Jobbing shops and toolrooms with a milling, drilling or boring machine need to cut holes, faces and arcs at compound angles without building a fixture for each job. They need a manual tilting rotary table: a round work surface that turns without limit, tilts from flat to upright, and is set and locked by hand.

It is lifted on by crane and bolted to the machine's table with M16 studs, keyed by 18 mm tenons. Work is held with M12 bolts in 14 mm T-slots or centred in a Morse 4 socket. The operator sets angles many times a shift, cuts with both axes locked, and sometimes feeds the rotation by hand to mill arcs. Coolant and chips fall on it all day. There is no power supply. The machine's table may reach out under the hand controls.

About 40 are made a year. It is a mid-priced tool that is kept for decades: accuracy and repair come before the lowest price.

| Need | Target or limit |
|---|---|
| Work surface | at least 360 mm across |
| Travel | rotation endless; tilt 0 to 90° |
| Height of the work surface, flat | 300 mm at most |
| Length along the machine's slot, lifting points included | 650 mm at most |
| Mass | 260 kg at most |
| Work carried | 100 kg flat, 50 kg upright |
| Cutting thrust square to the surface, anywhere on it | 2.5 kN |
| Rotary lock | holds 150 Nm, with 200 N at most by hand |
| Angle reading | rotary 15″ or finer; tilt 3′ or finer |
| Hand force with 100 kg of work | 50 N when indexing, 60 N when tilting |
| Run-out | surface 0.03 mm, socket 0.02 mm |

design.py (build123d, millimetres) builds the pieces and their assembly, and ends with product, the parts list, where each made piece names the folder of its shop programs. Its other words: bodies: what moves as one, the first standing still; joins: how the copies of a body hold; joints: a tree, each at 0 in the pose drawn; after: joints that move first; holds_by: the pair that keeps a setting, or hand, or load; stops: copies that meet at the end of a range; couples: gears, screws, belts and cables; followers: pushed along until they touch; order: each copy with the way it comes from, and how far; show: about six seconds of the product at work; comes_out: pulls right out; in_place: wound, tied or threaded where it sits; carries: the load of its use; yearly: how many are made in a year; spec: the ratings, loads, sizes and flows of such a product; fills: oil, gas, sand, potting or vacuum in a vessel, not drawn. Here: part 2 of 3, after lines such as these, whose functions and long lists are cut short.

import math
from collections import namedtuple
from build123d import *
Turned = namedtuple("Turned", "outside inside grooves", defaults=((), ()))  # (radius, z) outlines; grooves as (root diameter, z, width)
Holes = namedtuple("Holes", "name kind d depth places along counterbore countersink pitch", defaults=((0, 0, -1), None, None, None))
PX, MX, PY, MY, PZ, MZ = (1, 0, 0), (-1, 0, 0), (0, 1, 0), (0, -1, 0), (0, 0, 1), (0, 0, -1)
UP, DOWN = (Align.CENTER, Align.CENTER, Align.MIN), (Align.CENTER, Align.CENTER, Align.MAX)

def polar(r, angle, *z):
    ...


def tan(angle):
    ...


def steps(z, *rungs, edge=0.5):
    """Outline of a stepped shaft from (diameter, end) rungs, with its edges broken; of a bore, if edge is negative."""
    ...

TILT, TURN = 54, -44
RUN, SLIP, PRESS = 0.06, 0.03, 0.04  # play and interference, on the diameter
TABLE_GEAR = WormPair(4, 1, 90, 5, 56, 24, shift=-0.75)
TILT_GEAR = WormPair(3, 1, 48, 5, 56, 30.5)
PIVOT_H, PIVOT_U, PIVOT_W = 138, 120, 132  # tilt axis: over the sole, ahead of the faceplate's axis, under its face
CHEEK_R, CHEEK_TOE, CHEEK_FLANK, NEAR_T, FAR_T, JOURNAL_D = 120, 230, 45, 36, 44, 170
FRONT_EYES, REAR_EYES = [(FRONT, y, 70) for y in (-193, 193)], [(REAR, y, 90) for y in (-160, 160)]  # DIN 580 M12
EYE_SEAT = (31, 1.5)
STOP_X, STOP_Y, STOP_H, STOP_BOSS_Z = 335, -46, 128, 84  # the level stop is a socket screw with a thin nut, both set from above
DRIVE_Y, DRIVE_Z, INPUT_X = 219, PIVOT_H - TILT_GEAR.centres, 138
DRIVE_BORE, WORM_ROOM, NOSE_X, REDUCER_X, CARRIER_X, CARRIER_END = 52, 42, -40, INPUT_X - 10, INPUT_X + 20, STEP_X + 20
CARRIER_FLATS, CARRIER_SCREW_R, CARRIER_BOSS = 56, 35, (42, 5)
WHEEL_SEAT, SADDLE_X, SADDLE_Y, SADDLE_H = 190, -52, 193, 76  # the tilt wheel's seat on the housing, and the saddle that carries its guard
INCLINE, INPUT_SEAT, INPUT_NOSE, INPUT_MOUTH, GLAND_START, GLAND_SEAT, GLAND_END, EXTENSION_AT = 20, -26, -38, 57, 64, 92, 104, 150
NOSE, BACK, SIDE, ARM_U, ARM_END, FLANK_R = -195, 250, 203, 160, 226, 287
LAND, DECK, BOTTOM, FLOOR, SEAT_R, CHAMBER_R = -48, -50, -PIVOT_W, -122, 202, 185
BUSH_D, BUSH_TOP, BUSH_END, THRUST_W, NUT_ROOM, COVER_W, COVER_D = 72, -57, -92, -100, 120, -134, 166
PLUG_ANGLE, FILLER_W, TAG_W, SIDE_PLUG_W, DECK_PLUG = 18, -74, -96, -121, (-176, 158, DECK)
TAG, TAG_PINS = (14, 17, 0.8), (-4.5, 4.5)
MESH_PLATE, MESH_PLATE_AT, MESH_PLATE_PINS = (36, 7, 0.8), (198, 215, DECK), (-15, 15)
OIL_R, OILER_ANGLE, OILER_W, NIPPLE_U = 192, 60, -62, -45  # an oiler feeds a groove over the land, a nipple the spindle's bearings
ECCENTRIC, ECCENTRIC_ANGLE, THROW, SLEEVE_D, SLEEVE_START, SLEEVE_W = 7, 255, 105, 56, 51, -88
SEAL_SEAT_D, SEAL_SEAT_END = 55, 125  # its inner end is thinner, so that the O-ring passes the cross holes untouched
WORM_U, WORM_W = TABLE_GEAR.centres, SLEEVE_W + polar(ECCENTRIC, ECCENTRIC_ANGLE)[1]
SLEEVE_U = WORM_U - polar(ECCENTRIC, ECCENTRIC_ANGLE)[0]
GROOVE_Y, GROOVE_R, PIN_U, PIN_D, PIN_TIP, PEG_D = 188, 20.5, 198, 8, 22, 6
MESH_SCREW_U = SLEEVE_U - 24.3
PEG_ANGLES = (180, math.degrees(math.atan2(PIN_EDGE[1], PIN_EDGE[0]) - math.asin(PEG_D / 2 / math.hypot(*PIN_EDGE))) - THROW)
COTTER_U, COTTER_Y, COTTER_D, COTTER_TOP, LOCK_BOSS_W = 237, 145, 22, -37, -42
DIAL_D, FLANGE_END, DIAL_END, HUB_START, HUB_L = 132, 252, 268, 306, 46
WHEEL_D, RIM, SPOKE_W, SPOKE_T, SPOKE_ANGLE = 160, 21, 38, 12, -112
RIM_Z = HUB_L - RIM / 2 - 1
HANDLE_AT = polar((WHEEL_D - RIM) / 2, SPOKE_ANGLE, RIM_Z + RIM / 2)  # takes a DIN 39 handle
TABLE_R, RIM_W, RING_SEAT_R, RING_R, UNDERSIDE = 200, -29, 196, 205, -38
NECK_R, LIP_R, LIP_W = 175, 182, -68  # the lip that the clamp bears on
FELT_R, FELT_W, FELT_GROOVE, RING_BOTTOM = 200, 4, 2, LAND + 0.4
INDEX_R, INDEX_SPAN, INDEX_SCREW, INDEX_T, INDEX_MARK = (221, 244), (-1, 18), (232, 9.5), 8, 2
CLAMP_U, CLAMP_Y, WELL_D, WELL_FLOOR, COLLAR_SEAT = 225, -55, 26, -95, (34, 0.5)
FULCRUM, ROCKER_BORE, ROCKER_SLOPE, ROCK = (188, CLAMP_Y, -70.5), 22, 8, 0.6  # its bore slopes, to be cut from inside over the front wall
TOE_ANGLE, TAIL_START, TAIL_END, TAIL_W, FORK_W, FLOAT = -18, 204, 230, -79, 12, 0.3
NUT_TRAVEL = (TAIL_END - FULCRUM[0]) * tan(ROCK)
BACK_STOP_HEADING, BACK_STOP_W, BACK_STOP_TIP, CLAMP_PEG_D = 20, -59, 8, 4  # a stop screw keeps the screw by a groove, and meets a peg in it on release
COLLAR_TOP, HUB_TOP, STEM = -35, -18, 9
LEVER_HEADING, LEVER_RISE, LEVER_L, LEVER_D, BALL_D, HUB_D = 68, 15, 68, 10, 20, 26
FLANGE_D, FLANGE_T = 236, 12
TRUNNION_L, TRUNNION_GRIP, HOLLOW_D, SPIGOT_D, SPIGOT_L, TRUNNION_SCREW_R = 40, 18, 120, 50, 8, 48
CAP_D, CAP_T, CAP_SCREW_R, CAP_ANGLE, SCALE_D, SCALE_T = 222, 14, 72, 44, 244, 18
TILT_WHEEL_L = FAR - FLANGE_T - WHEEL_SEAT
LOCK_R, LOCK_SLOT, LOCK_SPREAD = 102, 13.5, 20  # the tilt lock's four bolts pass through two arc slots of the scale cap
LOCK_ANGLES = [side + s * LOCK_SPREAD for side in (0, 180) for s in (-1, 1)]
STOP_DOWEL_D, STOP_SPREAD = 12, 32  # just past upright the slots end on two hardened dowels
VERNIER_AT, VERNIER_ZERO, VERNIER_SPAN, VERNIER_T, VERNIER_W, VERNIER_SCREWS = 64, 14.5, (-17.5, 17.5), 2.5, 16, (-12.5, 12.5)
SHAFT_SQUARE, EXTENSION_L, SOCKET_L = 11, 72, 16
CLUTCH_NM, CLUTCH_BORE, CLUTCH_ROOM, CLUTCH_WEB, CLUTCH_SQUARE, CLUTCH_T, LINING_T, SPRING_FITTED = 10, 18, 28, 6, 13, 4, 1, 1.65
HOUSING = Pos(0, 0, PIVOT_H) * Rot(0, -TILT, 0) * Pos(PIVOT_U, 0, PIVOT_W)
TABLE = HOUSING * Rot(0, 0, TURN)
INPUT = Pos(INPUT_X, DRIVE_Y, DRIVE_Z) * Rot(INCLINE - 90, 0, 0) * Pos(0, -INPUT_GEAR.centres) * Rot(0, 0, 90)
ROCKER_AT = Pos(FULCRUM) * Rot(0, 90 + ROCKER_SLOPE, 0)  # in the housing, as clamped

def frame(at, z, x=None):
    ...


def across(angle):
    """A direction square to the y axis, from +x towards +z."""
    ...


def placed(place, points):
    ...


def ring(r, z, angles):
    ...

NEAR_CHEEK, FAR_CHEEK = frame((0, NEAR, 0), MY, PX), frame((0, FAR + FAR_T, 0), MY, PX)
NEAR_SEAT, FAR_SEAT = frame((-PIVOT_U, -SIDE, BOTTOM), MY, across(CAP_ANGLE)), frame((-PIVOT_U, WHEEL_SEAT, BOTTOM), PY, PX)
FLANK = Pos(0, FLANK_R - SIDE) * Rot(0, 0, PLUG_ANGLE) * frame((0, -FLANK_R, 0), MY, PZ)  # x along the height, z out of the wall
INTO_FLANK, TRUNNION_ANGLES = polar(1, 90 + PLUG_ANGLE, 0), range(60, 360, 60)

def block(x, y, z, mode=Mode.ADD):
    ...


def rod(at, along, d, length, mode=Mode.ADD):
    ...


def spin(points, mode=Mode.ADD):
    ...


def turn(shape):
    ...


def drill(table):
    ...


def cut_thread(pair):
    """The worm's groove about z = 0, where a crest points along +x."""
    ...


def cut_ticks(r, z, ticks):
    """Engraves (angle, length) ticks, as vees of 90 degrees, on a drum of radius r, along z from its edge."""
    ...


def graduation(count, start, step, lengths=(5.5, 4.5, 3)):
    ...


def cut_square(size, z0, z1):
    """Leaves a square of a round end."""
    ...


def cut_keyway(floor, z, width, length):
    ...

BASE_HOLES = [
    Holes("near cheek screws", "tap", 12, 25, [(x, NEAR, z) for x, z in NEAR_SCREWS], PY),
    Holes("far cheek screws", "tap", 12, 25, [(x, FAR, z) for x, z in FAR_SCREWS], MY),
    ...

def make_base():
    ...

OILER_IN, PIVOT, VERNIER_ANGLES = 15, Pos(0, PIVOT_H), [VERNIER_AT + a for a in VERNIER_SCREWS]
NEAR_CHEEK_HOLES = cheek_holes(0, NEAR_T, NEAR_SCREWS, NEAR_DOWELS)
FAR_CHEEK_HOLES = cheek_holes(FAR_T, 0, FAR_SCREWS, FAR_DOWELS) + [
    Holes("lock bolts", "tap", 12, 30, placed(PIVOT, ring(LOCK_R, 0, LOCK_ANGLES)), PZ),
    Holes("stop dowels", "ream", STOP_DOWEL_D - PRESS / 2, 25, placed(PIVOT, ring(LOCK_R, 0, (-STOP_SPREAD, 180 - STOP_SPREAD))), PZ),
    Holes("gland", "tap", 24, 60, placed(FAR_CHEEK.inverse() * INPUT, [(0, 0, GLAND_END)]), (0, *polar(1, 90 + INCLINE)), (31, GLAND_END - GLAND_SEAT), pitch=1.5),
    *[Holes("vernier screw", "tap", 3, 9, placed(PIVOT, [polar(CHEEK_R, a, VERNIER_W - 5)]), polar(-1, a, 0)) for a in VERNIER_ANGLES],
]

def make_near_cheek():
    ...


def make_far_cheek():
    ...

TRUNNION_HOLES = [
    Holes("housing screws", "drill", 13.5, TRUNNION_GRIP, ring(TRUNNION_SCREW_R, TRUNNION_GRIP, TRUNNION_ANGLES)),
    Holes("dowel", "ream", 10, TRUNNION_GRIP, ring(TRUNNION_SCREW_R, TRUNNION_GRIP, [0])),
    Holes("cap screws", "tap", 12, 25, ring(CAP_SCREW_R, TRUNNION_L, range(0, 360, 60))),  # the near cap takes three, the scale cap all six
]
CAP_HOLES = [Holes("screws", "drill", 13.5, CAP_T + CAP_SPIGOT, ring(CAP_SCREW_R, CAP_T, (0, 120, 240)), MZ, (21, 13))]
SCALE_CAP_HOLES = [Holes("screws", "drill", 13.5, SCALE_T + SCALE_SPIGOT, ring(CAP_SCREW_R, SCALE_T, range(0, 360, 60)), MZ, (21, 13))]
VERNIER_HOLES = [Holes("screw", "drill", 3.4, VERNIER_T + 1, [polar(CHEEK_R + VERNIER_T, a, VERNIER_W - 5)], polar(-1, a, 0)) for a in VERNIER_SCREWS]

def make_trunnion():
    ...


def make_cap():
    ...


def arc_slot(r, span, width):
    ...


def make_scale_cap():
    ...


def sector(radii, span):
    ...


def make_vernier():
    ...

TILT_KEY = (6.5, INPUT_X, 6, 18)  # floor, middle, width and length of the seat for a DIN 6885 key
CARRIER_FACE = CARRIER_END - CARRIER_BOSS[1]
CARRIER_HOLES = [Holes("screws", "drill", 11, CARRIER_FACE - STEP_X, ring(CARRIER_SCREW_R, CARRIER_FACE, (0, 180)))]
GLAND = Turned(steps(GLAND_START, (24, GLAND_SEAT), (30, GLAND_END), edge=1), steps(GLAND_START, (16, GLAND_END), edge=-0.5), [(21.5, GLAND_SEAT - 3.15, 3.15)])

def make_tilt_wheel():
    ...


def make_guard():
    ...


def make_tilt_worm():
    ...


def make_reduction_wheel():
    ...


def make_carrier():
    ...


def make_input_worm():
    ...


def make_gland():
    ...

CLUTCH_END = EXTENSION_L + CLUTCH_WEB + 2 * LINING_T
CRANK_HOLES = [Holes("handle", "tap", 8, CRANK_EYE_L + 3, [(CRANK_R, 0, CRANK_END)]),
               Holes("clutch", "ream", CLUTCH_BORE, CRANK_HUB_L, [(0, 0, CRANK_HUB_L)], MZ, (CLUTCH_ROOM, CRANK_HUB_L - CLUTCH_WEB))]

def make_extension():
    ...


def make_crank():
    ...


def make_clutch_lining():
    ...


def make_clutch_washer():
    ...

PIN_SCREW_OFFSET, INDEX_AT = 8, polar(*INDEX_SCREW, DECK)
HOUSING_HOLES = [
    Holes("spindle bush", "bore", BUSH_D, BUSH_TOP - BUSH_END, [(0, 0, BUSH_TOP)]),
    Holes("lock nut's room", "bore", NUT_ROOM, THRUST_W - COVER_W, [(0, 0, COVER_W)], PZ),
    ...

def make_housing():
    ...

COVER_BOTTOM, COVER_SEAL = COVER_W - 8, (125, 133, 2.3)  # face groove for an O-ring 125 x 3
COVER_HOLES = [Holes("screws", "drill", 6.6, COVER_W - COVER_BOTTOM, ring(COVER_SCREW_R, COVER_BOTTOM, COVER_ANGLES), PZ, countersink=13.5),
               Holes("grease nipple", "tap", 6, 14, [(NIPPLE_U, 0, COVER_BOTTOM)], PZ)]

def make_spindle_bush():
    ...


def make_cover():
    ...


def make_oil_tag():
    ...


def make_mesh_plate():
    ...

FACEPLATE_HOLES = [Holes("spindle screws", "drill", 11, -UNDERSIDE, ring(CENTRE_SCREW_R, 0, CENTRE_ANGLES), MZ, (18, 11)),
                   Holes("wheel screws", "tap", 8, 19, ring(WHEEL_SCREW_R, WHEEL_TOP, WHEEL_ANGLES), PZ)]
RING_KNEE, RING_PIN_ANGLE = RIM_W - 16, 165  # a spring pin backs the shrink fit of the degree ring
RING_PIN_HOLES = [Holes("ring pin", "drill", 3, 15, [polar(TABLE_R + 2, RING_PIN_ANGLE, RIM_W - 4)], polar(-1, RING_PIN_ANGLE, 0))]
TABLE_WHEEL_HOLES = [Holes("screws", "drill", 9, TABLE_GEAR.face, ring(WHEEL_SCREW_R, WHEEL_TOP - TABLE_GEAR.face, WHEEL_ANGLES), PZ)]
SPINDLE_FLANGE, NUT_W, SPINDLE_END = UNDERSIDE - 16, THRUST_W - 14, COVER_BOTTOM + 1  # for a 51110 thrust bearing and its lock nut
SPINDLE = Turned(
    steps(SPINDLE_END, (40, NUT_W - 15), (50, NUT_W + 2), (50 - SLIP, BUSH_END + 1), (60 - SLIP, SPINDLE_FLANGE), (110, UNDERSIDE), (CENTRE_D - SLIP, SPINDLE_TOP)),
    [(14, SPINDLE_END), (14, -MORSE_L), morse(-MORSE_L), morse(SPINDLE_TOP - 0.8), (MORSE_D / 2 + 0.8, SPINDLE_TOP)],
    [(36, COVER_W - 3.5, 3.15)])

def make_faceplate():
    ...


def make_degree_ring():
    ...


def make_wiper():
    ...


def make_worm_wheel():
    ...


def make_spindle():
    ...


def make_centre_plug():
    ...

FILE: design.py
INDEX_SLOPE, TONGUE_R, TONGUE_END = 14, RING_R + 1, 5


def index_outline(corner=3.5):
    with BuildSketch() as outline:
        add([sector(INDEX_R, INDEX_SPAN), sector((TONGUE_R, INDEX_R[0]), (INDEX_SPAN[0], TONGUE_END))])
        fillet(outline.vertices().sort_by_distance(polar(INDEX_R[0], TONGUE_END))[0], corner)
    return Rot(0, 0, -INDEX_MARK) * outline.face()


def index_slot():
    return arc_slot(INDEX_SCREW[0], [INDEX_SCREW[1] - INDEX_MARK + a for a in (-4, 4)], 6.6)


INDEX_RAMP = Pos(INDEX_R[0] - 4, 0, INDEX_T) * Rot(0, -INDEX_SLOPE, 0)  # the tongue falls to the degree ring
RAMP_SIZE, MARK_SPAN, MARK_DEPTH = (20, 28), (-14, -3), 0.3


def make_index():
    with BuildPart() as index:
        extrude(index_outline(), INDEX_T, PZ)
        extrude(index_slot(), INDEX_T, PZ, mode=Mode.SUBTRACT)
        with Locations(INDEX_RAMP):
            Box(*RAMP_SIZE, 5, align=(Align.MAX, Align.CENTER, Align.MIN), mode=Mode.SUBTRACT)
        with BuildSketch(Plane(INDEX_RAMP * Plane.YZ.offset(MARK_SPAN[0]).location)):
            Polygon((-MARK_DEPTH, 0), (0, -MARK_DEPTH), (MARK_DEPTH, 0), align=None)
        extrude(amount=MARK_SPAN[1] - MARK_SPAN[0], mode=Mode.SUBTRACT)
    return index.part


# ---------------------------------------------------------------- worm, eccentric sleeve and handwheel: z is the housing's y
# The shaft runs in two sintered bushes, between a 51105 and a 51104 thrust bearing
SLEEVE_END, SHAFT_END = ARM_END + 0.1, HUB_START + HUB_L + 19
HANDWHEEL_SEAT, SHANK_D, SHANK_END = 14, 24, 176
WORM_START, WORM_END, WORM_BORE, WORM_HUB_D = -TABLE_GEAR.length / 2, SLEEVE_START - 11, 25, 35
# The worm is keyed and pressed on against a head, as its shaft is too long for the lathe that cuts worms
TABLE_WORM = Turned(steps(WORM_START, (TABLE_GEAR.worm_d, -WORM_START), (WORM_HUB_D, WORM_END)), steps(WORM_START, (WORM_BORE, WORM_END), edge=-0.5))
WORM_SHAFT = Turned(steps(WORM_START - 4, (30, WORM_START), (WORM_BORE + SLIP, WORM_END), (25 - SLIP, SLEEVE_START + 27), (SHANK_D, SHANK_END), (20 - SLIP, FLANGE_END - 2),
                          (20, FLANGE_END + 12), (18 - SLIP, HUB_START), (HANDWHEEL_SEAT - SLIP, HUB_START + HUB_L - 3), (12, SHAFT_END)))
WORM_KEY, WORM_KEYWAY = (WORM_BORE / 2 - 3, WORM_END - 14, 5, 25), (5, WORM_BORE / 2 + 2.3)  # for a DIN 6885 key
HANDWHEEL_KEY = (HANDWHEEL_SEAT / 2 - 3, HUB_START + 22, 5, 25)  # seat for a DIN 6885 key
# One O-ring seals the sleeve ahead of the holes for cotter, stop pin and mesh screw; another seals the shaft inboard of the tail bush
SLEEVE = Turned(steps(SLEEVE_START, (SEAL_SEAT_D - SLIP, SEAL_SEAT_END), (SLEEVE_D - SLIP, SLEEVE_END), edge=1),
                grooves=[(2 * GROOVE_R, GROOVE_Y - PIN_D / 2 - 0.1, PIN_D + 0.2), (SEAL_SEAT_D - 4, 100, 3.15)])
TAIL_BUSH_Y, SHAFT_SEAL_W = SLEEVE_END - 25, 5
SLEEVE_BORE = [*steps(SLEEVE_START, (32, SLEEVE_START + 27), (SHANK_D + 1, SHANK_END + 2.5), edge=-0.5)[:-1],
               *steps(SHANK_END + 2, (22, TAIL_BUSH_Y - SHAFT_SEAL_W), (26, SLEEVE_END), edge=-0.5)[1:]]
FLANGE_SCREWS, PEG_SEAT = [polar(26, a) for a in (135, 180, 225)], 7
SLEEVE_HOLES = [Holes("flange screws", "tap", 6, 13, [(x + ECCENTRIC, y, SLEEVE_END) for x, y in FLANGE_SCREWS]),
                *[Holes("stop peg", "ream", PEG_D, PEG_SEAT, [polar(GROOVE_R, ECCENTRIC_ANGLE - a, GROOVE_Y)], polar(-1, ECCENTRIC_ANGLE - a, 0)) for a in PEG_ANGLES]]
FLANGE = Turned(steps(SLEEVE_END, (84, FLANGE_END - 16), (DIAL_D, FLANGE_END)), steps(SLEEVE_END, (22, FLANGE_END - 10), (36, FLANGE_END), edge=-0.5))
FLANGE_HOLES = [Holes("screws", "drill", 6.6, FLANGE_END - SLEEVE_END, [(*p, FLANGE_END) for p in FLANGE_SCREWS], MZ, (11, 11)),
                Holes("tommy bar", "drill", 7, 14, [polar(DIAL_D / 2, ECCENTRIC_ANGLE - 90, FLANGE_END - 10)], polar(-1, ECCENTRIC_ANGLE - 90, 0))]
DIAL_START, DIAL_SCREW_Z, DIAL_HUB_D = FLANGE_END + 0.3, 290, 36  # hub and thumb screw
DIAL = Turned(steps(DIAL_START, (DIAL_D, DIAL_END), (56, DIAL_END + 6), (DIAL_HUB_D, HUB_START - 0.2)), steps(DIAL_START, (36, FLANGE_END + 12.1), (18, HUB_START - 0.2), edge=-0.5))
DIAL_HOLES = [Holes("lock screw", "tap", 6, 12, [(0, -DIAL_HUB_D / 2, DIAL_SCREW_Z)], PY)]
DIAL_TICKS = graduation(240, 0, 1.5)  # minutes of the faceplate
FLANGE_TICKS = graduation(7, ECCENTRIC_ANGLE - 45, 1.5 * 11 / 6, (-5.5, -4, -4))  # vernier to 10 seconds
HANDWHEEL_BORE, HANDWHEEL_KEYWAY, HANDWHEEL_HUB_D = steps(0, (HANDWHEEL_SEAT, HUB_L), edge=-0.3), (5, HANDWHEEL_SEAT / 2 + 2.3), 40
HANDWHEEL_HOLES = [Holes("handle", "tap", 8, RIM + 3, [HANDLE_AT], MZ, (15, 1.5))]
COTTER = Turned(steps(SLEEVE_W + 6, (COTTER_D - 0.1, COTTER_TOP)), steps(SLEEVE_W + 6, (11, COTTER_TOP), edge=-0.3))
COTTER_SADDLE = (SLEEVE_U - COTTER_U, SLEEVE_W, (SLEEVE_D - SLIP) / 2)
STOP_PIN = Turned(steps(SLEEVE_W + PIN_TIP - DECK, (PIN_D - SLIP, 0), (28, 3), edge=0.1))
STOP_PIN_HOLES = [Holes("screw", "drill", 4.5, 3, [(0, PIN_SCREW_OFFSET, 3)]), Holes("sunk screw", "drill", 4.5, 3, [(0, -PIN_SCREW_OFFSET, 3)], countersink=9)]


def make_worm():
    with BuildPart() as worm:
        turn(TABLE_WORM)
        cut_thread(TABLE_GEAR)
        block((0, WORM_KEYWAY[1]), (-WORM_KEYWAY[0] / 2, WORM_KEYWAY[0] / 2), (WORM_START, WORM_END), Mode.SUBTRACT)
    return worm.part


def make_worm_shaft():
    with BuildPart() as shaft:
        turn(WORM_SHAFT)
        cut_keyway(*WORM_KEY)
        cut_keyway(*HANDWHEEL_KEY)
    return shaft.part


def make_sleeve():
    with BuildPart() as sleeve:
        turn(SLEEVE)
        with BuildPart(mode=Mode.PRIVATE) as bore:
            spin([(0, SLEEVE_START), *SLEEVE_BORE, (0, SLEEVE_END)])
        add(Pos(ECCENTRIC, 0) * bore.part, mode=Mode.SUBTRACT)
        drill(SLEEVE_HOLES)
    return sleeve.part


def make_sleeve_flange():
    with BuildPart() as flange:
        turn(FLANGE)
        drill(FLANGE_HOLES)
        cut_ticks(DIAL_D / 2, FLANGE_END, FLANGE_TICKS)
    return flange.part


def make_dial():
    with BuildPart() as dial:
        turn(DIAL)
        drill(DIAL_HOLES)
        cut_ticks(DIAL_D / 2, DIAL_START, DIAL_TICKS)
    return dial.part


def handwheel_casting():
    """Parted in the middle of the rim, with 2 degrees of draft."""
    middle, hub = (WHEEL_D - RIM) / 2, HANDWHEEL_HUB_D / 2
    with BuildPart() as wheel:
        with BuildSketch(Plane.XZ) as rim:
            with Locations((middle, RIM_Z)):
                Polygon(*[(s * (RIM / 2 - abs(z) * tan(2)), s * z) for s in (1, -1) for z in (-RIM / 2, 0, RIM / 2)], align=None)
            fillet([v for v in rim.vertices() if abs(v.Y - RIM_Z) > 1], 5)
        revolve(axis=Axis.Z)
        with BuildSketch(Plane((0, 0, RIM_Z), x_dir=polar(1, SPOKE_ANGLE + 90, 0), z_dir=polar(1, SPOKE_ANGLE, 0))):
            SlotOverall(SPOKE_W, SPOKE_T)
        extrude(amount=middle - 2, both=True)
        spin([(0, 0), (hub - RIM_Z * tan(2), 0), (hub, RIM_Z), (hub - (HUB_L - RIM_Z) * tan(2), HUB_L), (0, HUB_L)])
        spokes = [f for f in wheel.faces() if hub + 2 < math.hypot(f.center().X, f.center().Y) < middle - RIM / 2 and f.geom_type != GeomType.CONE]
        fillet([e for f in spokes for e in f.edges() if e.geom_type != GeomType.LINE], 3)
    return wheel.part


def make_handwheel():
    with BuildPart() as wheel:
        add(handwheel_casting())
        spin([(0, 0), *HANDWHEEL_BORE, (0, HUB_L)], Mode.SUBTRACT)
        Box(HANDWHEEL_KEYWAY[1], HANDWHEEL_KEYWAY[0], HUB_L, align=(Align.MIN, Align.CENTER, Align.MIN), mode=Mode.SUBTRACT)
        drill(HANDWHEEL_HOLES)
    return wheel.part


def make_cotter():
    x, z, r = COTTER_SADDLE
    with BuildPart() as cotter:
        turn(COTTER)
        rod((x, -COTTER_D, z), PY, 2 * r, 2 * COTTER_D, Mode.SUBTRACT)  # saddle on the sleeve
    return cotter.part


def make_stop_pin():
    with BuildPart() as pin:
        turn(STOP_PIN)
        drill(STOP_PIN_HOLES)
    return pin.part


# ---------------------------------------------------------------- table clamp
CLAMP_END, SHOULDER_END, COLLAR_W, CLAMP_NECK = TAIL_W - 13, BACK_STOP_W - 4, DECK - COLLAR_SEAT[1], (14, BACK_STOP_W - 2.075, 4.15)
# An O-ring on the screw's shoulder shuts the well, and its friction keeps the released lever where it is left
CLAMP_SCREW = Turned(steps(CLAMP_END, (10, SHOULDER_END), (WELL_D - RUN, COLLAR_W), (33, DECK + 8), (28, COLLAR_TOP), (12, HUB_TOP - 0.5)),
                     grooves=[(WELL_D - 3.3, COLLAR_W - 4.7, 2.65), CLAMP_NECK])
CLAMP_SQUARE = (STEM - RUN, COLLAR_TOP, HUB_TOP - 0.5)
CLAMP_PEG_ANGLE = BACK_STOP_HEADING - LEVER_HEADING - 2 * math.degrees(math.atan2(CLAMP_PEG_D / 2, BACK_STOP_TIP))
CLAMP_SCREW_HOLES = [Holes("hub screw", "tap", 5, 11, [(0, 0, HUB_TOP - 0.5)]),
                     Holes("peg", "ream", CLAMP_PEG_D, 5, [polar(CLAMP_NECK[0] / 2, CLAMP_PEG_ANGLE, BACK_STOP_W)], polar(-1, CLAMP_PEG_ANGLE, 0))]
CLAMP_NUT, NUT_CHANNEL = Turned(steps(CLAMP_END, (WELL_D - 0.2, TAIL_W + 3))), 21  # its cheeks straddle the rocker's tail
CLAMP_NUT_HOLES = [Holes("thread", "tap", 10, TAIL_W - CLAMP_END + 6, [(0, 0, TAIL_W + 3)])]
ROCKER_D, CROWN_L, FORK_Z = 20.4, 25, 30.5  # it floats between the faceplate's neck and the screw
ROCKER = Turned(steps(-27, (ROCKER_D, TAIL_END - FULCRUM[0])))
CROWN = [(ROCKER_D / 2, -CROWN_L / 2), ((ROCKER_BORE - SLIP) / 2, 0), (ROCKER_D / 2, CROWN_L / 2)]
TOE_STEP, TOE_TIP = LIP_R + 2 * FLOAT, Plane(ROCKER_AT.inverse() * Rot(0, 0, TOE_ANGLE) * Pos(NECK_R + FLOAT, 0, LIP_W) * Rot(0, -90, 0))
LEVER_HUB = Turned([(11, COLLAR_TOP), (HUB_D / 2, COLLAR_TOP + 3), (HUB_D / 2, HUB_TOP - 4), (9.5, HUB_TOP)], [(STEM / 2, COLLAR_TOP), (STEM / 2, HUB_TOP)])
LEVER_SEAT = Pos(0, 0, COLLAR_TOP + 5.5) * Rot(0, 90 - LEVER_RISE, 0) * Pos(0, 0, 12)
LEVER_HUB_HOLES = [Holes("lever", "drill", 6, 13, placed(LEVER_SEAT, [(0, 0, 3)]), across(180 + LEVER_RISE), (LEVER_D, 9.1))]
LEVER = Turned(steps(-6, (LEVER_D - RUN, LEVER_L - 12), edge=0.3)[:-1])  # brazed into its hub at full thickness
LEVER_WASHER = Turned([(9.5, HUB_TOP), (9.5, HUB_TOP + 2.5), (9, HUB_TOP + 3)])
LEVER_WASHER_HOLES = [Holes("screw", "drill", 5.5, 3, [(0, 0, HUB_TOP + 3)], countersink=10)]


def make_clamp_screw():
    with BuildPart() as screw:
        turn(CLAMP_SCREW)
        cut_square(*CLAMP_SQUARE)
        drill(CLAMP_SCREW_HOLES)
    return screw.part


def make_clamp_nut():
    with BuildPart() as nut:
        turn(CLAMP_NUT)
        block((-WELL_D, WELL_D), (-NUT_CHANNEL / 2, NUT_CHANNEL / 2), (TAIL_W, DECK), Mode.SUBTRACT)
        drill(CLAMP_NUT_HOLES)
    return nut.part


def make_rocker():
    with BuildPart() as rocker:
        turn(ROCKER)
        with BuildSketch(Plane.XZ):
            with BuildLine():
                ThreePointArc(*CROWN)
                Line(CROWN[0], CROWN[2])
            make_face()
        revolve(axis=Axis.Z)
        split(bisect_by=TOE_TIP, keep=Keep.BOTTOM)
        with Locations(ROCKER_AT.inverse() * Rot(0, 0, TOE_ANGLE)):
            block((0, TOE_STEP), (-ROCKER_D, ROCKER_D), (BOTTOM, LIP_W), Mode.SUBTRACT)
        with Locations(ROCKER_AT.inverse() * Pos(0, CLAMP_Y)):
            block((TAIL_START, BACK), (-ROCKER_D, ROCKER_D), (BOTTOM, TAIL_W), Mode.SUBTRACT)
        with Locations((0, 0, FORK_Z)):
            Box(2 * ROCKER_D, FORK_W, ROCKER_D, align=UP, mode=Mode.SUBTRACT)
    return rocker.part


def make_lever_hub():
    with BuildPart() as hub:
        turn(LEVER_HUB)
        block((-STEM / 2, STEM / 2), (-STEM / 2, STEM / 2), (COLLAR_TOP, HUB_TOP), Mode.SUBTRACT)
        drill(LEVER_HUB_HOLES)
    return hub.part


def make_lever():
    with BuildPart() as lever:
        turn(LEVER)
        with Locations((0, 0, LEVER_L - 12)):
            Sphere(BALL_D / 2)
    return lever.part


def make_lever_washer():
    with BuildPart() as washer:
        turn(LEVER_WASHER)
        drill(LEVER_WASHER_HOLES)
    return washer.part


# ---------------------------------------------------------------- standard parts
def tube(bore, outside, length):
    with BuildPart() as part:
        Cylinder(outside / 2, length, align=UP)
        Cylinder(bore / 2, length, align=UP, mode=Mode.SUBTRACT)
    return part.part


def hexagon(flats, z0, z1, mode=Mode.ADD):
    with BuildSketch(Plane.XY.offset(z0)) as section:
        RegularPolygon(flats / 2, 6, major_radius=False)
    extrude(section.sketch, z1 - z0, mode=mode)


def socket_screw(d, length, head=None):
    """ISO 4762, or a DIN 908 plug with its head as (diameter, height, key)."""
    wide, high, key = head or {3: (5.5, 3, 2.5), 4: (7, 4, 3), 6: (10, 6, 5), 8: (13, 8, 6), 10: (16, 10, 8), 12: (18, 12, 10)}[d]
    with BuildPart() as screw:
        turn(Turned(steps(-length, (d, 0), (wide, high), edge=d / 20)))
        hexagon(key, high - 0.5 * d, high, Mode.SUBTRACT)
    return screw.part


def sunk_screw(d, length, head, key=None):
    with BuildPart() as screw:
        turn(Turned([(d / 2, -length), (d / 2, (d - head) / 2), (head / 2, 0)]))
        if key:
            hexagon(key, -0.5 * d, 0, Mode.SUBTRACT)
        else:
            Box(head, 1.2, 1.2, align=DOWN, mode=Mode.SUBTRACT)
    return screw.part


def set_screw(d, length):
    with BuildPart() as screw:
        turn(Turned(steps(-length, (d, 0))))
        hexagon(d / 2, -d / 2, 0, Mode.SUBTRACT)
    return screw.part


def hex_bolt(d, length, flats, high):
    with BuildPart() as bolt:
        Cylinder(d / 2, length, align=DOWN)
        hexagon(flats, 0, high)
    return bolt.part


def hex_nut(d, flats, high):
    with BuildPart() as nut:
        hexagon(flats, 0, high)
        Cylinder(d / 2, high, align=UP, mode=Mode.SUBTRACT)
    return nut.part


def nylon_nut(d, flats, high, dome):
    with BuildPart() as nut:
        turn(Turned([(0.47 * flats, high), (0.4 * flats, dome)], [(d / 2, high), (d / 2, dome)]))
        add(hex_nut(d, flats, high))
    return nut.part


def lock_nut(d, outside, high, face, slot, grub=None):
    """With four spanner slots, or with three and three radial locking screws."""
    with BuildPart() as nut:
        turn(Turned([(face / 2, 0), (outside / 2, (outside - face) / 2), (outside / 2, high)], [(d / 2, 0), (d / 2, high)]))
        with PolarLocations(outside / 2, 3 if grub else 4, 60):
            Box(2 * slot[1], slot[0], high, align=UP, mode=Mode.SUBTRACT)
        for angle in (0, 120, 240) if grub else ():
            rod(polar(outside / 2, angle, 0.58 * high), polar(-1, angle, 0), grub, 1, Mode.SUBTRACT)
    return nut.part


def end_cap(bore, depth):
    with BuildPart() as cap:
        turn(Turned(steps(0, (bore + 4, depth + 2)), [(bore / 2, 0), (bore / 2, depth)]))
    return cap.part


def disc_spring(outside, bore, thick, high):
    with BuildPart() as disc:
        spin([(outside / 2, 0), (outside / 2, thick), (bore / 2, high), (bore / 2, high - thick)])
    return disc.part


def grease_nipple():
    with BuildPart() as nipple:
        with BuildSketch():
            RegularPolygon(3.5, 6, major_radius=False, rotation=30)
        extrude(amount=3)
        turn(Turned([(2.4, -5.5), (3, -4.9), (3, 3), (2.45, 4.4), (2.45, 5.8), (3.25, 6.8), (3.25, 7.9), (1.6, 10.5)], [(1.25, -5.5), (1.25, 3)]))
        rod((0, 0, 10), PZ, 2, 1, Mode.SUBTRACT)
        with Locations((0, 0, 9.6)):
            Sphere(0.9)
    return nipple.part


def spring_pin(d, length):
    with BuildPart() as pin:
        turn(Turned([(0.4 * d, -length), (d / 2, 0.2 * d - length), (d / 2, -0.2 * d), (0.4 * d, 0)], [(0.3 * d, -length), (0.3 * d, 0)]))
        block((-0.06 * d, 0.06 * d), (-d, 0), (-length, 0), Mode.SUBTRACT)
    return pin.part


def revolved(points):
    with BuildPart() as part:
        turn(Turned(points))
    return part.part


def dowel(d, length):
    return revolved(steps(0, (d, length), edge=d / 10))


def key(width, length):
    with BuildPart() as part:
        with BuildSketch():
            SlotOverall(length, width)
        extrude(amount=width)
    return part.part


def o_ring(bore, cord):
    with BuildPart() as part:
        Torus((bore + cord) / 2, cord / 2)
    return part.part


def thrust_bearing(bore, outside, high, housing_bore, ball, count):
    """Housing washer on z = 0, caged balls and shaft washer."""
    track, washers = (bore + outside) / 4, []
    for hole, rim in ((housing_bore, outside), (bore, outside - 0.2)):
        with BuildPart() as washer:
            add(tube(hole, rim, (high - 0.55 * ball) / 2))
            with Locations((0, 0, high / 2 + 0.02 * ball - 0.02)):
                Torus(track, 0.52 * ball, mode=Mode.SUBTRACT)
        washers.append(washer.part)
    with BuildPart() as balls:
        Cylinder(track + 0.58 * ball, 0.35 * ball)
        Cylinder(track - 0.58 * ball, high, mode=Mode.SUBTRACT)
        with PolarLocations(track, count):
            Sphere(ball / 2)
    return washers[0], Pos(0, 0, high / 2) * balls.part, Location((0, 0, high), (180, 0, 0)) * washers[1]


def eyebolt():
    with BuildPart() as eye:
        turn(Turned([(5, -20.5), (6, -19.5), (6, 0), (15, 0), (15, 5), (7, 11)]))
        with Locations(Location((0, 0, 26), (90, 0, 0))):
            Torus(21, 6)
    return eye.part


def handle():
    with BuildPart() as grip:
        with BuildSketch(Plane.XZ):
            with BuildLine():
                Polyline((0, 64), (0, -13), (4, -13), (4, 0), (6.5, 0), (6.5, 5))
                Spline((6.5, 5), (5, 16), (10, 44), (7.3, 58.5), (0, 64), tangents=((-1, 4), (-1, 0)))
            make_face()
        revolve(axis=Axis.Z)
    return grip.part


def oiler():
    with BuildPart() as part:
        turn(Turned(steps(-8, (8 + PRESS / 2, 0)), [(0.5, -2.5), (2, -2), (3, 0)]))
    return part.part


if __name__ == "__main__":
    VERNIER = FAR_CHEEK * PIVOT * Rot(0, 0, VERNIER_AT)
    NEAR_TRUNNION, FAR_TRUNNION = HOUSING * NEAR_SEAT, HOUSING * FAR_SEAT * Pos(0, 0, TILT_WHEEL_L)
    NEAR_CAP, FAR_CAP = NEAR_TRUNNION * Pos(0, 0, FLANGE_T + NEAR_T), FAR_TRUNNION * Pos(0, 0, FLANGE_T + FAR_T)
    DRIVE = frame((0, DRIVE_Y, DRIVE_Z), PX, PZ)
    DRIVEN = DRIVE * Rot(0, 0, -(TILT + 90) / TILT_GEAR.ratio)
    SOCKET = INPUT * Pos(0, 0, EXTENSION_AT)
    CRANK = SOCKET * Pos(0, 0, EXTENSION_L + LINING_T)
    WORM = HOUSING * frame((WORM_U, 0, WORM_W), PY, MX)
    SLEEVE_AT = HOUSING * frame((SLEEVE_U, 0, SLEEVE_W), PY, across(ECCENTRIC_ANGLE))
    FLANGE_AT = SLEEVE_AT * Pos(ECCENTRIC, 0)
    CLAMP = HOUSING * Pos(CLAMP_U, CLAMP_Y) * Rot(0, 0, LEVER_HEADING)
    PIN_AT, FLIP = HOUSING * Pos(PIN_U, GROOVE_Y, DECK), Rot(180, 0, 0)
    LOCKS = [FAR_CHEEK * PIVOT * Pos(p) * FLIP for p in ring(LOCK_R, -SCALE_T, LOCK_ANGLES)]

    def seats(place, table, name, lift=0):
        """Frames on the mouths, or counterbores' floors, of the named holes; z points out of the hole."""
        return [place * frame(p, -Vector(h.along)) * Pos(0, 0, lift - (h.counterbore or (0, 0))[1]) for h in table if h.name == name for p in h.places]

    def up(place, z):
        return place * Pos(0, 0, z)

    trunnion, m12x45, m12x40, m3x8, m10x40 = make_trunnion(), socket_screw(12, 45), socket_screw(12, 40), socket_screw(3, 8), socket_screw(10, 40)
    ring_10, balls_10, washer_10 = thrust_bearing(10, 24, 9, 11, 4.762, 10)
    ring_20, balls_20, washer_20 = thrust_bearing(20, 35, 10, 21, 5.556, 13)
    ring_25, balls_25, washer_25 = thrust_bearing(25, 42, 11, 26, 6.35, 14)
    ring_50, balls_50, washer_50 = thrust_bearing(50, 70, 14, 52, 7.938, 21)
    THRUSTS_20 = (up(DRIVE, CARRIER_X) * FLIP, up(DRIVE, CARRIER_END - 10), up(WORM, FLANGE_END - 10))
    bush_20, nut_20, washer_12, grip, eye = tube(20, 26, 25), lock_nut(20, 32, 10, 27, (4, 2), 5), tube(13, 24, 2.5), handle(), eyebolt()
    spring, SPRINGS = disc_spring(25, 12.2, 1.5, SPRING_FITTED), up(SOCKET, CLUTCH_END + CLUTCH_T)
    small_plug, drive_pin = socket_screw(10, 8, (14, 3, 5)), revolved([(1, -5), (1, 0), (1.8, 0), (1.5, 0.8), (0.6, 1.3)])
    assembly = Compound(children=[
        Location() * make_base(),  # Base-1
        NEAR_CHEEK * make_near_cheek(),  # Near cheek-1
        FAR_CHEEK * make_far_cheek(),  # Far cheek-1
        *[p * m12x45 for p in seats(NEAR_CHEEK, NEAR_CHEEK_HOLES, "base screws") + seats(FAR_CHEEK, FAR_CHEEK_HOLES, "base screws")],  # Cheek screw
        *[p * dowel(10, 30) for side in ("near", "far") for p in seats(Location(), BASE_HOLES, side + " dowels", -14)],  # Cheek dowel
        *[p * oiler() for p in seats(NEAR_CHEEK, NEAR_CHEEK_HOLES, "oiler") + seats(FAR_CHEEK, FAR_CHEEK_HOLES, "oiler") + seats(HOUSING, HOUSING_HOLES, "land's oiler")],  # Oiler
        *[up(p, -EYE_SEAT[1]) * eye for p in [frame(p, MX, PY) for p in FRONT_EYES] + [frame(p, PX, PZ) for p in REAR_EYES]],  # Eyebolt
        *[p * grease_nipple() for p in seats(Location(), BASE_HOLES, "grease nipple") + seats(HOUSING, COVER_HOLES, "grease nipple")],  # Grease nipple
        Pos(STOP_X, STOP_Y, STOP_H - 8) * socket_screw(8, 25),  # Level stop-1
        seats(Location(), BASE_HOLES, "level stop")[0] * hex_nut(8, 13, 4),  # Stop nut-1
        *[p * dowel(STOP_DOWEL_D, 40) for p in seats(FAR_CHEEK, FAR_CHEEK_HOLES, "stop dowels", -24)],  # Stop dowel
        VERNIER * make_vernier(),  # Vernier-1
        *[p * m3x8 for p in seats(VERNIER, VERNIER_HOLES, "screw")],  # Vernier screw
        *[p * washer_12 for p in LOCKS] + [up(WORM, HUB_START + HUB_L) * washer_12],  # Washer
        *[up(p, 2.5) * hex_bolt(12, 45, 18, 7.5) for p in LOCKS],  # Lock bolt
        DRIVEN * make_tilt_worm(),  # Tilt worm-1
        up(DRIVEN, INPUT_X) * make_reduction_wheel(),  # Reduction wheel-1
        DRIVEN * frame((TILT_KEY[0], 0, TILT_KEY[1]), PX, PZ) * key(*TILT_KEY[2:]),  # Wheel key-1
        DRIVE * make_carrier(),  # Carrier-1
        *[p * socket_screw(10, 30) for p in seats(DRIVE, CARRIER_HOLES, "screws")],  # Carrier screw
        up(DRIVE, CARRIER_FACE) * end_cap(CARRIER_BOSS[0] - 1, 20),  # End cap-1
        frame((0, WHEEL_SEAT, PIVOT_H), PY, MZ) * make_guard(),  # Guard-1
        up(DRIVE, NOSE_X - 16) * tube(16, 22, 16),  # Nose bush-1
        *[p * bush_20 for p in (up(DRIVE, CARRIER_END - 35), up(FLANGE_AT, TAIL_BUSH_Y))],  # Tail bush
        *[p * ring_20 for p in THRUSTS_20],  # Thrust ring
        *[p * balls_20 for p in THRUSTS_20],  # Thrust balls
        *[p * washer_20 for p in THRUSTS_20],  # Thrust washer
        *[p * nut_20 for p in (up(DRIVE, CARRIER_END), up(WORM, FLANGE_END))],  # Lock nut
        INPUT * make_input_worm(),  # Input worm-1
        up(INPUT, INPUT_NOSE) * tube(10, 14, 10),  # Input bush-1
        up(INPUT, INPUT_SEAT) * ring_10,  # Input thrust ring-1
        up(INPUT, INPUT_SEAT) * balls_10,  # Input thrust balls-1
        up(INPUT, INPUT_SEAT) * washer_10,  # Input thrust washer-1
        INPUT * make_gland(),  # Gland-1
        SOCKET * make_extension(),  # Extension-1
        CRANK * make_crank(),  # Crank-1
        *[up(CRANK, z) * make_clutch_lining() for z in (-LINING_T, CLUTCH_WEB)],  # Clutch lining
        up(SOCKET, CLUTCH_END) * make_clutch_washer(),  # Clutch washer-1
        *[p * spring for p in (SPRINGS, up(SPRINGS, 2 * SPRING_FITTED) * FLIP, up(SPRINGS, 2 * SPRING_FITTED))],  # Disc spring
        *[p * nylon_nut(12, 18, 10.8, 14.4) for p in (up(SPRINGS, 3 * SPRING_FITTED), up(WORM, HUB_START + HUB_L + 2.5))],  # Hub nut
        *[p * grip for p in seats(CRANK, CRANK_HOLES, "handle") + seats(up(WORM, HUB_START), HANDWHEEL_HOLES, "handle")],  # Handle
        HOUSING * make_housing(),  # Housing-1
        *[p * trunnion for p in (NEAR_TRUNNION, FAR_TRUNNION)],  # Trunnion
        HOUSING * FAR_SEAT * make_tilt_wheel(),  # Tilt wheel-1
        *[p * m12x40 for p in seats(NEAR_TRUNNION, TRUNNION_HOLES, "housing screws")],  # Trunnion screw
        *[p * socket_screw(12, 90) for p in seats(FAR_TRUNNION, TRUNNION_HOLES, "housing screws")],  # Tilt wheel screw
        NEAR_TRUNNION * Pos(TRUNNION_SCREW_R, 0, -18) * dowel(10, 40),  # Trunnion dowel-1
        HOUSING * FAR_SEAT * Pos(TRUNNION_SCREW_R, 0, -18) * dowel(10, 90),  # Tilt wheel dowel-1
        NEAR_CAP * make_cap(),  # Cap-1

        *[p * socket_screw(12, 30) for p in seats(NEAR_CAP, CAP_HOLES, "screws")],  # Cap screw
        FAR_CAP * make_scale_cap(),  # Scale cap-1
        *[p * m12x40 for p in seats(FAR_CAP, SCALE_CAP_HOLES, "screws")],  # Scale cap screw
        HOUSING * make_spindle_bush(),  # Spindle bush-1
        up(HOUSING, THRUST_W) * FLIP * ring_50,  # Spindle thrust ring-1
        up(HOUSING, THRUST_W) * FLIP * balls_50,  # Spindle thrust balls-1
        up(HOUSING, THRUST_W) * FLIP * washer_50,  # Spindle thrust washer-1
        up(TABLE, NUT_W) * FLIP * lock_nut(50, 70, 14, 64, (6, 2.5)),  # Spindle nut-1
        HOUSING * make_cover(),  # Cover-1
        up(HOUSING, COVER_W - COVER_SEAL[2] / 2) * o_ring(COVER_SEAL[0], 3),  # Cover seal-1
        *[p * sunk_screw(6, 16, 13.4, 4) for p in seats(HOUSING, COVER_HOLES, "screws", -0.05)],  # Cover screw
        seats(HOUSING, HOUSING_HOLES, "filler")[0] * tube(20.2, 24, 1.5),  # Filler ring-1
        seats(HOUSING, HOUSING_HOLES, "filler", 1.5)[0] * socket_screw(20, 14, (25, 4, 10)),  # Filler plug-1
        *[p * tube(10.2, 14, 1) for name in ("side plug", "deck plug") for p in seats(HOUSING, HOUSING_HOLES, name)],  # Small ring
        *[p * small_plug for name in ("side plug", "deck plug") for p in seats(HOUSING, HOUSING_HOLES, name, 1)],  # Small plug
        HOUSING * FLANK * Pos(TAG_W, 0) * make_oil_tag(),  # Oil tag-1
        HOUSING * Pos(MESH_PLATE_AT) * make_mesh_plate(),  # Mesh plate-1
        *[p * drive_pin for name in ("tag pins", "plate pins") for p in seats(HOUSING, HOUSING_HOLES, name, TAG[2])],  # Tag pin
        HOUSING * Rot(0, 0, INDEX_MARK) * Pos(0, 0, DECK) * make_index(),  # Index-1
        HOUSING * Pos(INDEX_AT) * Pos(0, 0, INDEX_T) * socket_screw(6, 16),  # Index screw-1
        TABLE * make_faceplate(),  # Faceplate-1
        TABLE * make_degree_ring(),  # Degree ring-1
        seats(TABLE, RING_PIN_HOLES, "ring pin", -2)[0] * spring_pin(3, 12),  # Ring pin-1
        up(TABLE, RING_BOTTOM + FELT_GROOVE - 3) * make_wiper(),  # Wiper-1
        TABLE * make_worm_wheel(),  # Worm wheel-1
        *[p * socket_screw(8, 40) for p in seats(TABLE, TABLE_WHEEL_HOLES, "screws")],  # Worm wheel screw
        TABLE * make_spindle(),  # Spindle-1
        *[p * m10x40 for p in seats(TABLE, FACEPLATE_HOLES, "spindle screws")],  # Spindle screw
        up(TABLE, SPINDLE.grooves[0][1] + SPINDLE.grooves[0][2] / 2) * o_ring(35.5, 2.5),  # Spindle seal-1
        HOUSING * Rot(0, 0, 75) * make_centre_plug(),  # Centre plug-1
        WORM * make_worm_shaft(),  # Worm shaft-1
        WORM * make_worm(),  # Worm-1
        WORM * frame((WORM_KEY[0], 0, WORM_KEY[1]), PX, PZ) * key(*WORM_KEY[2:]),  # Worm key-1
        up(WORM, SLEEVE_START) * FLIP * ring_25,  # Worm thrust ring-1
        up(WORM, SLEEVE_START) * FLIP * balls_25,  # Worm thrust balls-1
        up(WORM, SLEEVE_START) * FLIP * washer_25,  # Worm thrust washer-1
        SLEEVE_AT * make_sleeve(),  # Sleeve-1
        up(FLANGE_AT, SLEEVE_START + 1) * tube(25, 32, 25),  # Worm bush-1
        *[p * dowel(PEG_D, 14) for p in seats(SLEEVE_AT, SLEEVE_HOLES, "stop peg", -PEG_SEAT)],  # Stop peg
        up(SLEEVE_AT, SLEEVE.grooves[1][1] + SLEEVE.grooves[1][2] / 2) * o_ring(50, 2.5),  # Sleeve seal-1
        up(FLANGE_AT, TAIL_BUSH_Y - SHAFT_SEAL_W / 2) * o_ring(19.5, 3.55),  # Shaft seal-1
        FLANGE_AT * make_sleeve_flange(),  # Sleeve flange-1
        *[p * socket_screw(6, 25) for p in seats(FLANGE_AT, FLANGE_HOLES, "screws")],  # Flange screw
        WORM * make_dial(),  # Dial-1
        WORM * frame((0, SLIP / 2 - 9 - 12, DIAL_SCREW_Z), MY) * revolved(steps(-12, (6, 0), (12, 10), (24, 15))),  # Dial screw-1
        up(WORM, HUB_START) * make_handwheel(),  # Handwheel-1
        WORM * frame((HANDWHEEL_KEY[0], 0, HANDWHEEL_KEY[1]), PX, PZ) * key(*HANDWHEEL_KEY[2:]),  # Handwheel key-1
        HOUSING * Pos(COTTER_U, COTTER_Y) * make_cotter(),  # Cotter-1
        HOUSING * Pos(COTTER_U, COTTER_Y, COTTER_TOP) * tube(10.5, 20, 2),  # Cotter washer-1
        HOUSING * Pos(COTTER_U, COTTER_Y, COTTER_TOP + 2) * socket_screw(10, 70),  # Cotter screw-1
        PIN_AT * make_stop_pin(),  # Stop pin-1
        seats(PIN_AT, STOP_PIN_HOLES, "screw")[0] * socket_screw(4, 10),  # Pin screw-1
        seats(PIN_AT, STOP_PIN_HOLES, "sunk screw")[0] * sunk_screw(4, 10, 9, 2.5),  # Sunk pin screw-1
        HOUSING * Pos(MESH_SCREW_U, GROOVE_Y, SLEEVE_W + PEG_D / 2 + 25) * set_screw(6, 25),  # Mesh screw-1
        HOUSING * Pos(MESH_SCREW_U, GROOVE_Y, SLEEVE_W + PEG_D / 2 + 25 + 6) * set_screw(6, 6),  # Mesh lock screw-1
        HOUSING * Pos(CLAMP_U, CLAMP_Y, -NUT_TRAVEL) * make_clamp_nut(),  # Clamp nut-1
        HOUSING * ROCKER_AT * Rot(0, ROCK, 0) * make_rocker(),  # Rocker-1
        CLAMP * make_clamp_screw(),  # Clamp screw-1
        seats(CLAMP, CLAMP_SCREW_HOLES, "peg", -5)[0] * dowel(CLAMP_PEG_D, 10),  # Clamp peg-1
        up(CLAMP, CLAMP_SCREW.grooves[0][1] + CLAMP_SCREW.grooves[0][2] / 2) * o_ring(22, 2),  # Clamp seal-1
        seats(HOUSING, HOUSING_HOLES, "back stop")[0] * socket_screw(4, 12),  # Back stop-1
        CLAMP * make_lever_hub(),  # Lever hub-1
        CLAMP * LEVER_SEAT * make_lever(),  # Lever-1
        CLAMP * make_lever_washer(),  # Lever washer-1
        up(CLAMP, HUB_TOP + 3) * sunk_screw(5, 12, 10),  # Lever screw-1
    ])


def copies(name, *numbers):
    return [f"{name}-{n}" for n in numbers or [1]]


def ones(*names):
    return [name + "-1" for name in names]


def world(point):
    return list((HOUSING * Pos(point)).position)


def put(names, way, travel=60, **more):
    return {"put": names, "from": list(way), "travel": travel, **more}


def made(material, finish, *names):
    return {name: {"folder": name.lower().replace(" ", "_"), "material": material, "finish": finish} for name in names}


def thread(d, pitch, start, end, male=True):
    return {"threads": [{"male": male, "d": d, "pitch": pitch, "from": [0, 0, start], "to": [0, 0, end]}]}


def bought(name, material, finish, **more):
    return {"bought": name, "material": material, "finish": finish, **more}


GREEN, BLACK, STEEL = "#6f9455 paint", "blackened steel", "ground steel"
IRON, C45, ALLOY, NITRIDING, FREE_CUTTING, BRONZE = "cast iron GJL-300", "steel C45", "alloy steel 42CrMo4", "nitriding steel 31CrMoV9", "free-cutting steel 11SMnPb30", "bronze CuSn12"
U, W = Vector(across(TILT)), Vector(across(TILT + 90))
OUT_OF_FLANK, LEVER_WAY = (Rot(0, -TILT, 0) * Pos(-Vector(INTO_FLANK))).position, (Rot(0, -TILT, LEVER_HEADING) * Pos(across(LEVER_RISE))).position
OUT_OF_RING, OUT_OF_OILER, OUT_OF_BACK_STOP, PEG_WAY = ((Rot(0, -TILT, a) * Pos(PX)).position for a in (TURN + RING_PIN_ANGLE, OILER_ANGLE, BACK_STOP_HEADING, LEVER_HEADING + CLAMP_PEG_ANGLE))
ROCKER_WAY, OUT_OF_MESH = Vector(across(TILT - ROCKER_SLOPE)), (Vector(across(TILT + ECCENTRIC_ANGLE + THROW)) - Vector(across(TILT + ECCENTRIC_ANGLE))) * ECCENTRIC
STANDARD = {
    "Cheek screw": "ISO4762 M12x45", "Trunnion screw": "ISO4762 M12x40", "Tilt wheel screw": "ISO4762 M12x90", "Cap screw": "ISO4762 M12x30",
    "Scale cap screw": "ISO4762 M12x40", "Carrier screw": "ISO4762 M10x30", "Spindle screw": "ISO4762 M10x40", "Cotter screw": "ISO4762 M10x70",
    "Worm wheel screw": "ISO4762 M8x40", "Flange screw": "ISO4762 M6x25", "Index screw": "ISO4762 M6x16", "Pin screw": "ISO4762 M4x10",
    "Vernier screw": "ISO4762 M3x8", "Cover screw": "ISO10642 M6x16", "Sunk pin screw": "ISO10642 M4x10", "Mesh screw": "ISO4026 M6x25", "Mesh lock screw": "ISO4026 M6x6",
    "Lock bolt": "ISO4017 M12x45", "Washer": "ISO7089 M12", "Cotter washer": "ISO7089 M10", "Level stop": "ISO4762 M8x25", "Stop nut": "ISO4035 M8", "Hub nut": "ISO7040 M12",
    "Cheek dowel": "ISO2338 10x30", "Trunnion dowel": "ISO2338 10x40", "Tilt wheel dowel": "ISO2338 10x90", "Stop peg": "ISO2338 6x14",
    "Clamp peg": "ISO2338 4x10", "Back stop": "ISO4762 M4x12"}
SEALS = {"Cover seal": "125x3", "Spindle seal": "35.5x2.5", "Sleeve seal": "50x2.5", "Shaft seal": "19.5x3.55", "Clamp seal": "22x2"}
COPPER_RINGS = {"Filler ring": "20 x 24 x 1.5, copper, for M20", "Small ring": "10 x 14 x 1, copper, for M10"}
BUSHES = {"Nose bush": "sintered bronze bush 16 x 22 x 16", "Tail bush": "sintered bronze bush 20 x 26 x 25", "Worm bush": "sintered bronze bush 25 x 32 x 25",
          "Input bush": "sintered bronze bush 10 x 14 x 10"}
THRUSTS = {"Input thrust": "51100, 10 x 24 x 9", "Thrust": "51104, 20 x 35 x 10", "Worm thrust": "51105, 25 x 42 x 11", "Spindle thrust": "51110, 50 x 70 x 14"}
pieces = {
    **made(IRON, GREEN, "Base", "Near cheek", "Far cheek", "Housing"), **made(IRON, "ground cast iron", "Faceplate"), **made(IRON, "black paint", "Handwheel"),
    **made("ductile iron", GREEN, "Crank"), **made(BRONZE, "bronze", "Worm wheel", "Spindle bush", "Gland"),
    **made("bronze CuAl10", "bronze", "Tilt wheel", "Reduction wheel", "Clamp nut"), **made("phosphor bronze", "bronze", "Clutch lining"),
    **made(NITRIDING, STEEL, "Spindle", "Worm", "Worm shaft", "Tilt worm", "Input worm"), **made(ALLOY, STEEL, "Rocker"), **made(ALLOY, BLACK, "Clamp screw", "Stop pin"),
    **made(C45, STEEL, "Trunnion", "Sleeve", "Degree ring"), **made(C45, "chrome", "Scale cap", "Dial", "Vernier", "Lever", "Lever hub"),
    **made(C45, BLACK, "Cap", "Cover", "Carrier", "Sleeve flange", "Extension", "Clutch washer", "Index", "Guard", "Cotter", "Centre plug"),
    **made(FREE_CUTTING, "chrome", "Lever washer"), **made("felt", "grey felt", "Wiper"),
    **made("aluminium 5052-H32", "aluminium", "Oil tag"), **made("aluminium 5052-H32", "black anodised aluminium", "Mesh plate"),
    **{name: {"bought": size, "finish": BLACK} for name, size in STANDARD.items()},
    **{name: bought("ORING " + size, "rubber NBR", "black rubber") for name, size in SEALS.items()},
    **{name: bought("flat sealing ring DIN 7603 " + size, "copper, annealed", "copper") for name, size in COPPER_RINGS.items()},
    **{name: bought(size, "sintered bronze SINT-A50, oil-soaked", "bronze") for name, size in BUSHES.items()},
    **{f"{name} {part}": bought("thrust ball bearing " + size, "bearing steel 100Cr6", STEEL) for name, size in THRUSTS.items() for part in ("ring", "balls", "washer")},
    "Lock nut": bought("precision lock nut M20 x 1, 32 x 10, radial screws", ALLOY, BLACK, **thread(20, 1, 0, 10, False)),
    "Spindle nut": bought("self-locking slotted nut M50 x 1.5, 70 x 14, nylon insert, slots as KM10", ALLOY, BLACK, **thread(50, 1.5, 0, 14, False)),
    "Wheel key": bought("parallel key DIN6885 A 6 x 6 x 18, steel C45", C45, STEEL),
    **{name: bought("parallel key DIN6885 A 5 x 5 x 25, steel C45", C45, STEEL) for name in ("Handwheel key", "Worm key")},
    "Stop dowel": bought("hardened dowel pin ISO 8734 12 m6 x 40", "bearing steel 100Cr6", STEEL),
    "End cap": bought("push-on end cap for 42 mm, 20 deep", "rubber NBR", "black rubber"),
    "Eyebolt": bought("eye bolt DIN580 M12, 340 kg, steel C15E", "forged steel C15E", BLACK, **thread(12, 1.75, -20.5, 0)),
    "Handle": bought("fixed machine handle DIN 39, 20 x 64, M8", "mild steel S235", STEEL, **thread(8, 1.25, -13, 0)),
    "Filler plug": bought("screw plug DIN908 M20x1.5, steel, hexagon socket 10", "mild steel S235", BLACK, **thread(20, 1.5, -14, 0)),
    "Small plug": bought("screw plug DIN908 M10x1, steel, hexagon socket 5", "mild steel S235", "zinc steel", **thread(10, 1, -8, 0)),
    "Dial screw": bought("knurled thumb screw M6 x 12, with collar, head 24 x 15", "stainless steel 303", "stainless steel", **thread(6, 1, -12, 0)),
    "Grease nipple": bought("grease nipple M6, DIN 71412 A, straight", "mild steel S235", "zinc steel", **thread(6, 1, -5.5, 0)),
    "Disc spring": bought("disc spring DIN 2093 A 25 x 12.2 x 1.5, squeezed from 2.05 to 1.65, 2850 N", "spring steel 51CrV4", BLACK),
    "Ring pin": bought("slotted spring pin ISO 8752 3 x 12, heavy duty, 6.32 kN", "spring steel", BLACK),
    "Lever screw": bought("slotted countersunk screw ISO 2009 M5 x 12", "mild steel S235", "chrome", **thread(5, 0.8, -12, -2.5)),
    "Oiler": bought("ball oiler DIN 3410 F 8", "mild steel S235", "zinc steel"),
    "Tag pin": bought("grooved pin 2 x 5, round head, steel, ISO 8746", "mild steel S235", "zinc steel"),
}
SCREWED = {"Gland": (24, 1.5, GLAND_START, GLAND.grooves[0][1]), "Clamp screw": (10, 1.5, CLAMP_END, SHOULDER_END - 4), "Clamp nut": (10, 1.5, CLAMP_END, TAIL_W, False)}
for name, size in SCREWED.items():
    pieces[name] |= thread(*size)
pieces["Far cheek"]["threads"] = [{"male": False, "d": h.d, "pitch": h.pitch, "from": h.places[0], "to": Vector(h.places[0]) + Vector(h.along) * h.depth} for h in FAR_CHEEK_HOLES if h.name == "gland"]


def bearing(name, n=1):
    return [f"{name} {part}-{n}" for part in ("ring", "balls", "washer")]


SLACK, LOCK_BOLTS = 120, copies("Lock bolt", 1, 2, 3, 4)  # a third of a turn frees a lock
UNLOCKED = {f"tilt lock {n}": SLACK for n in (1, 2, 3, 4)}
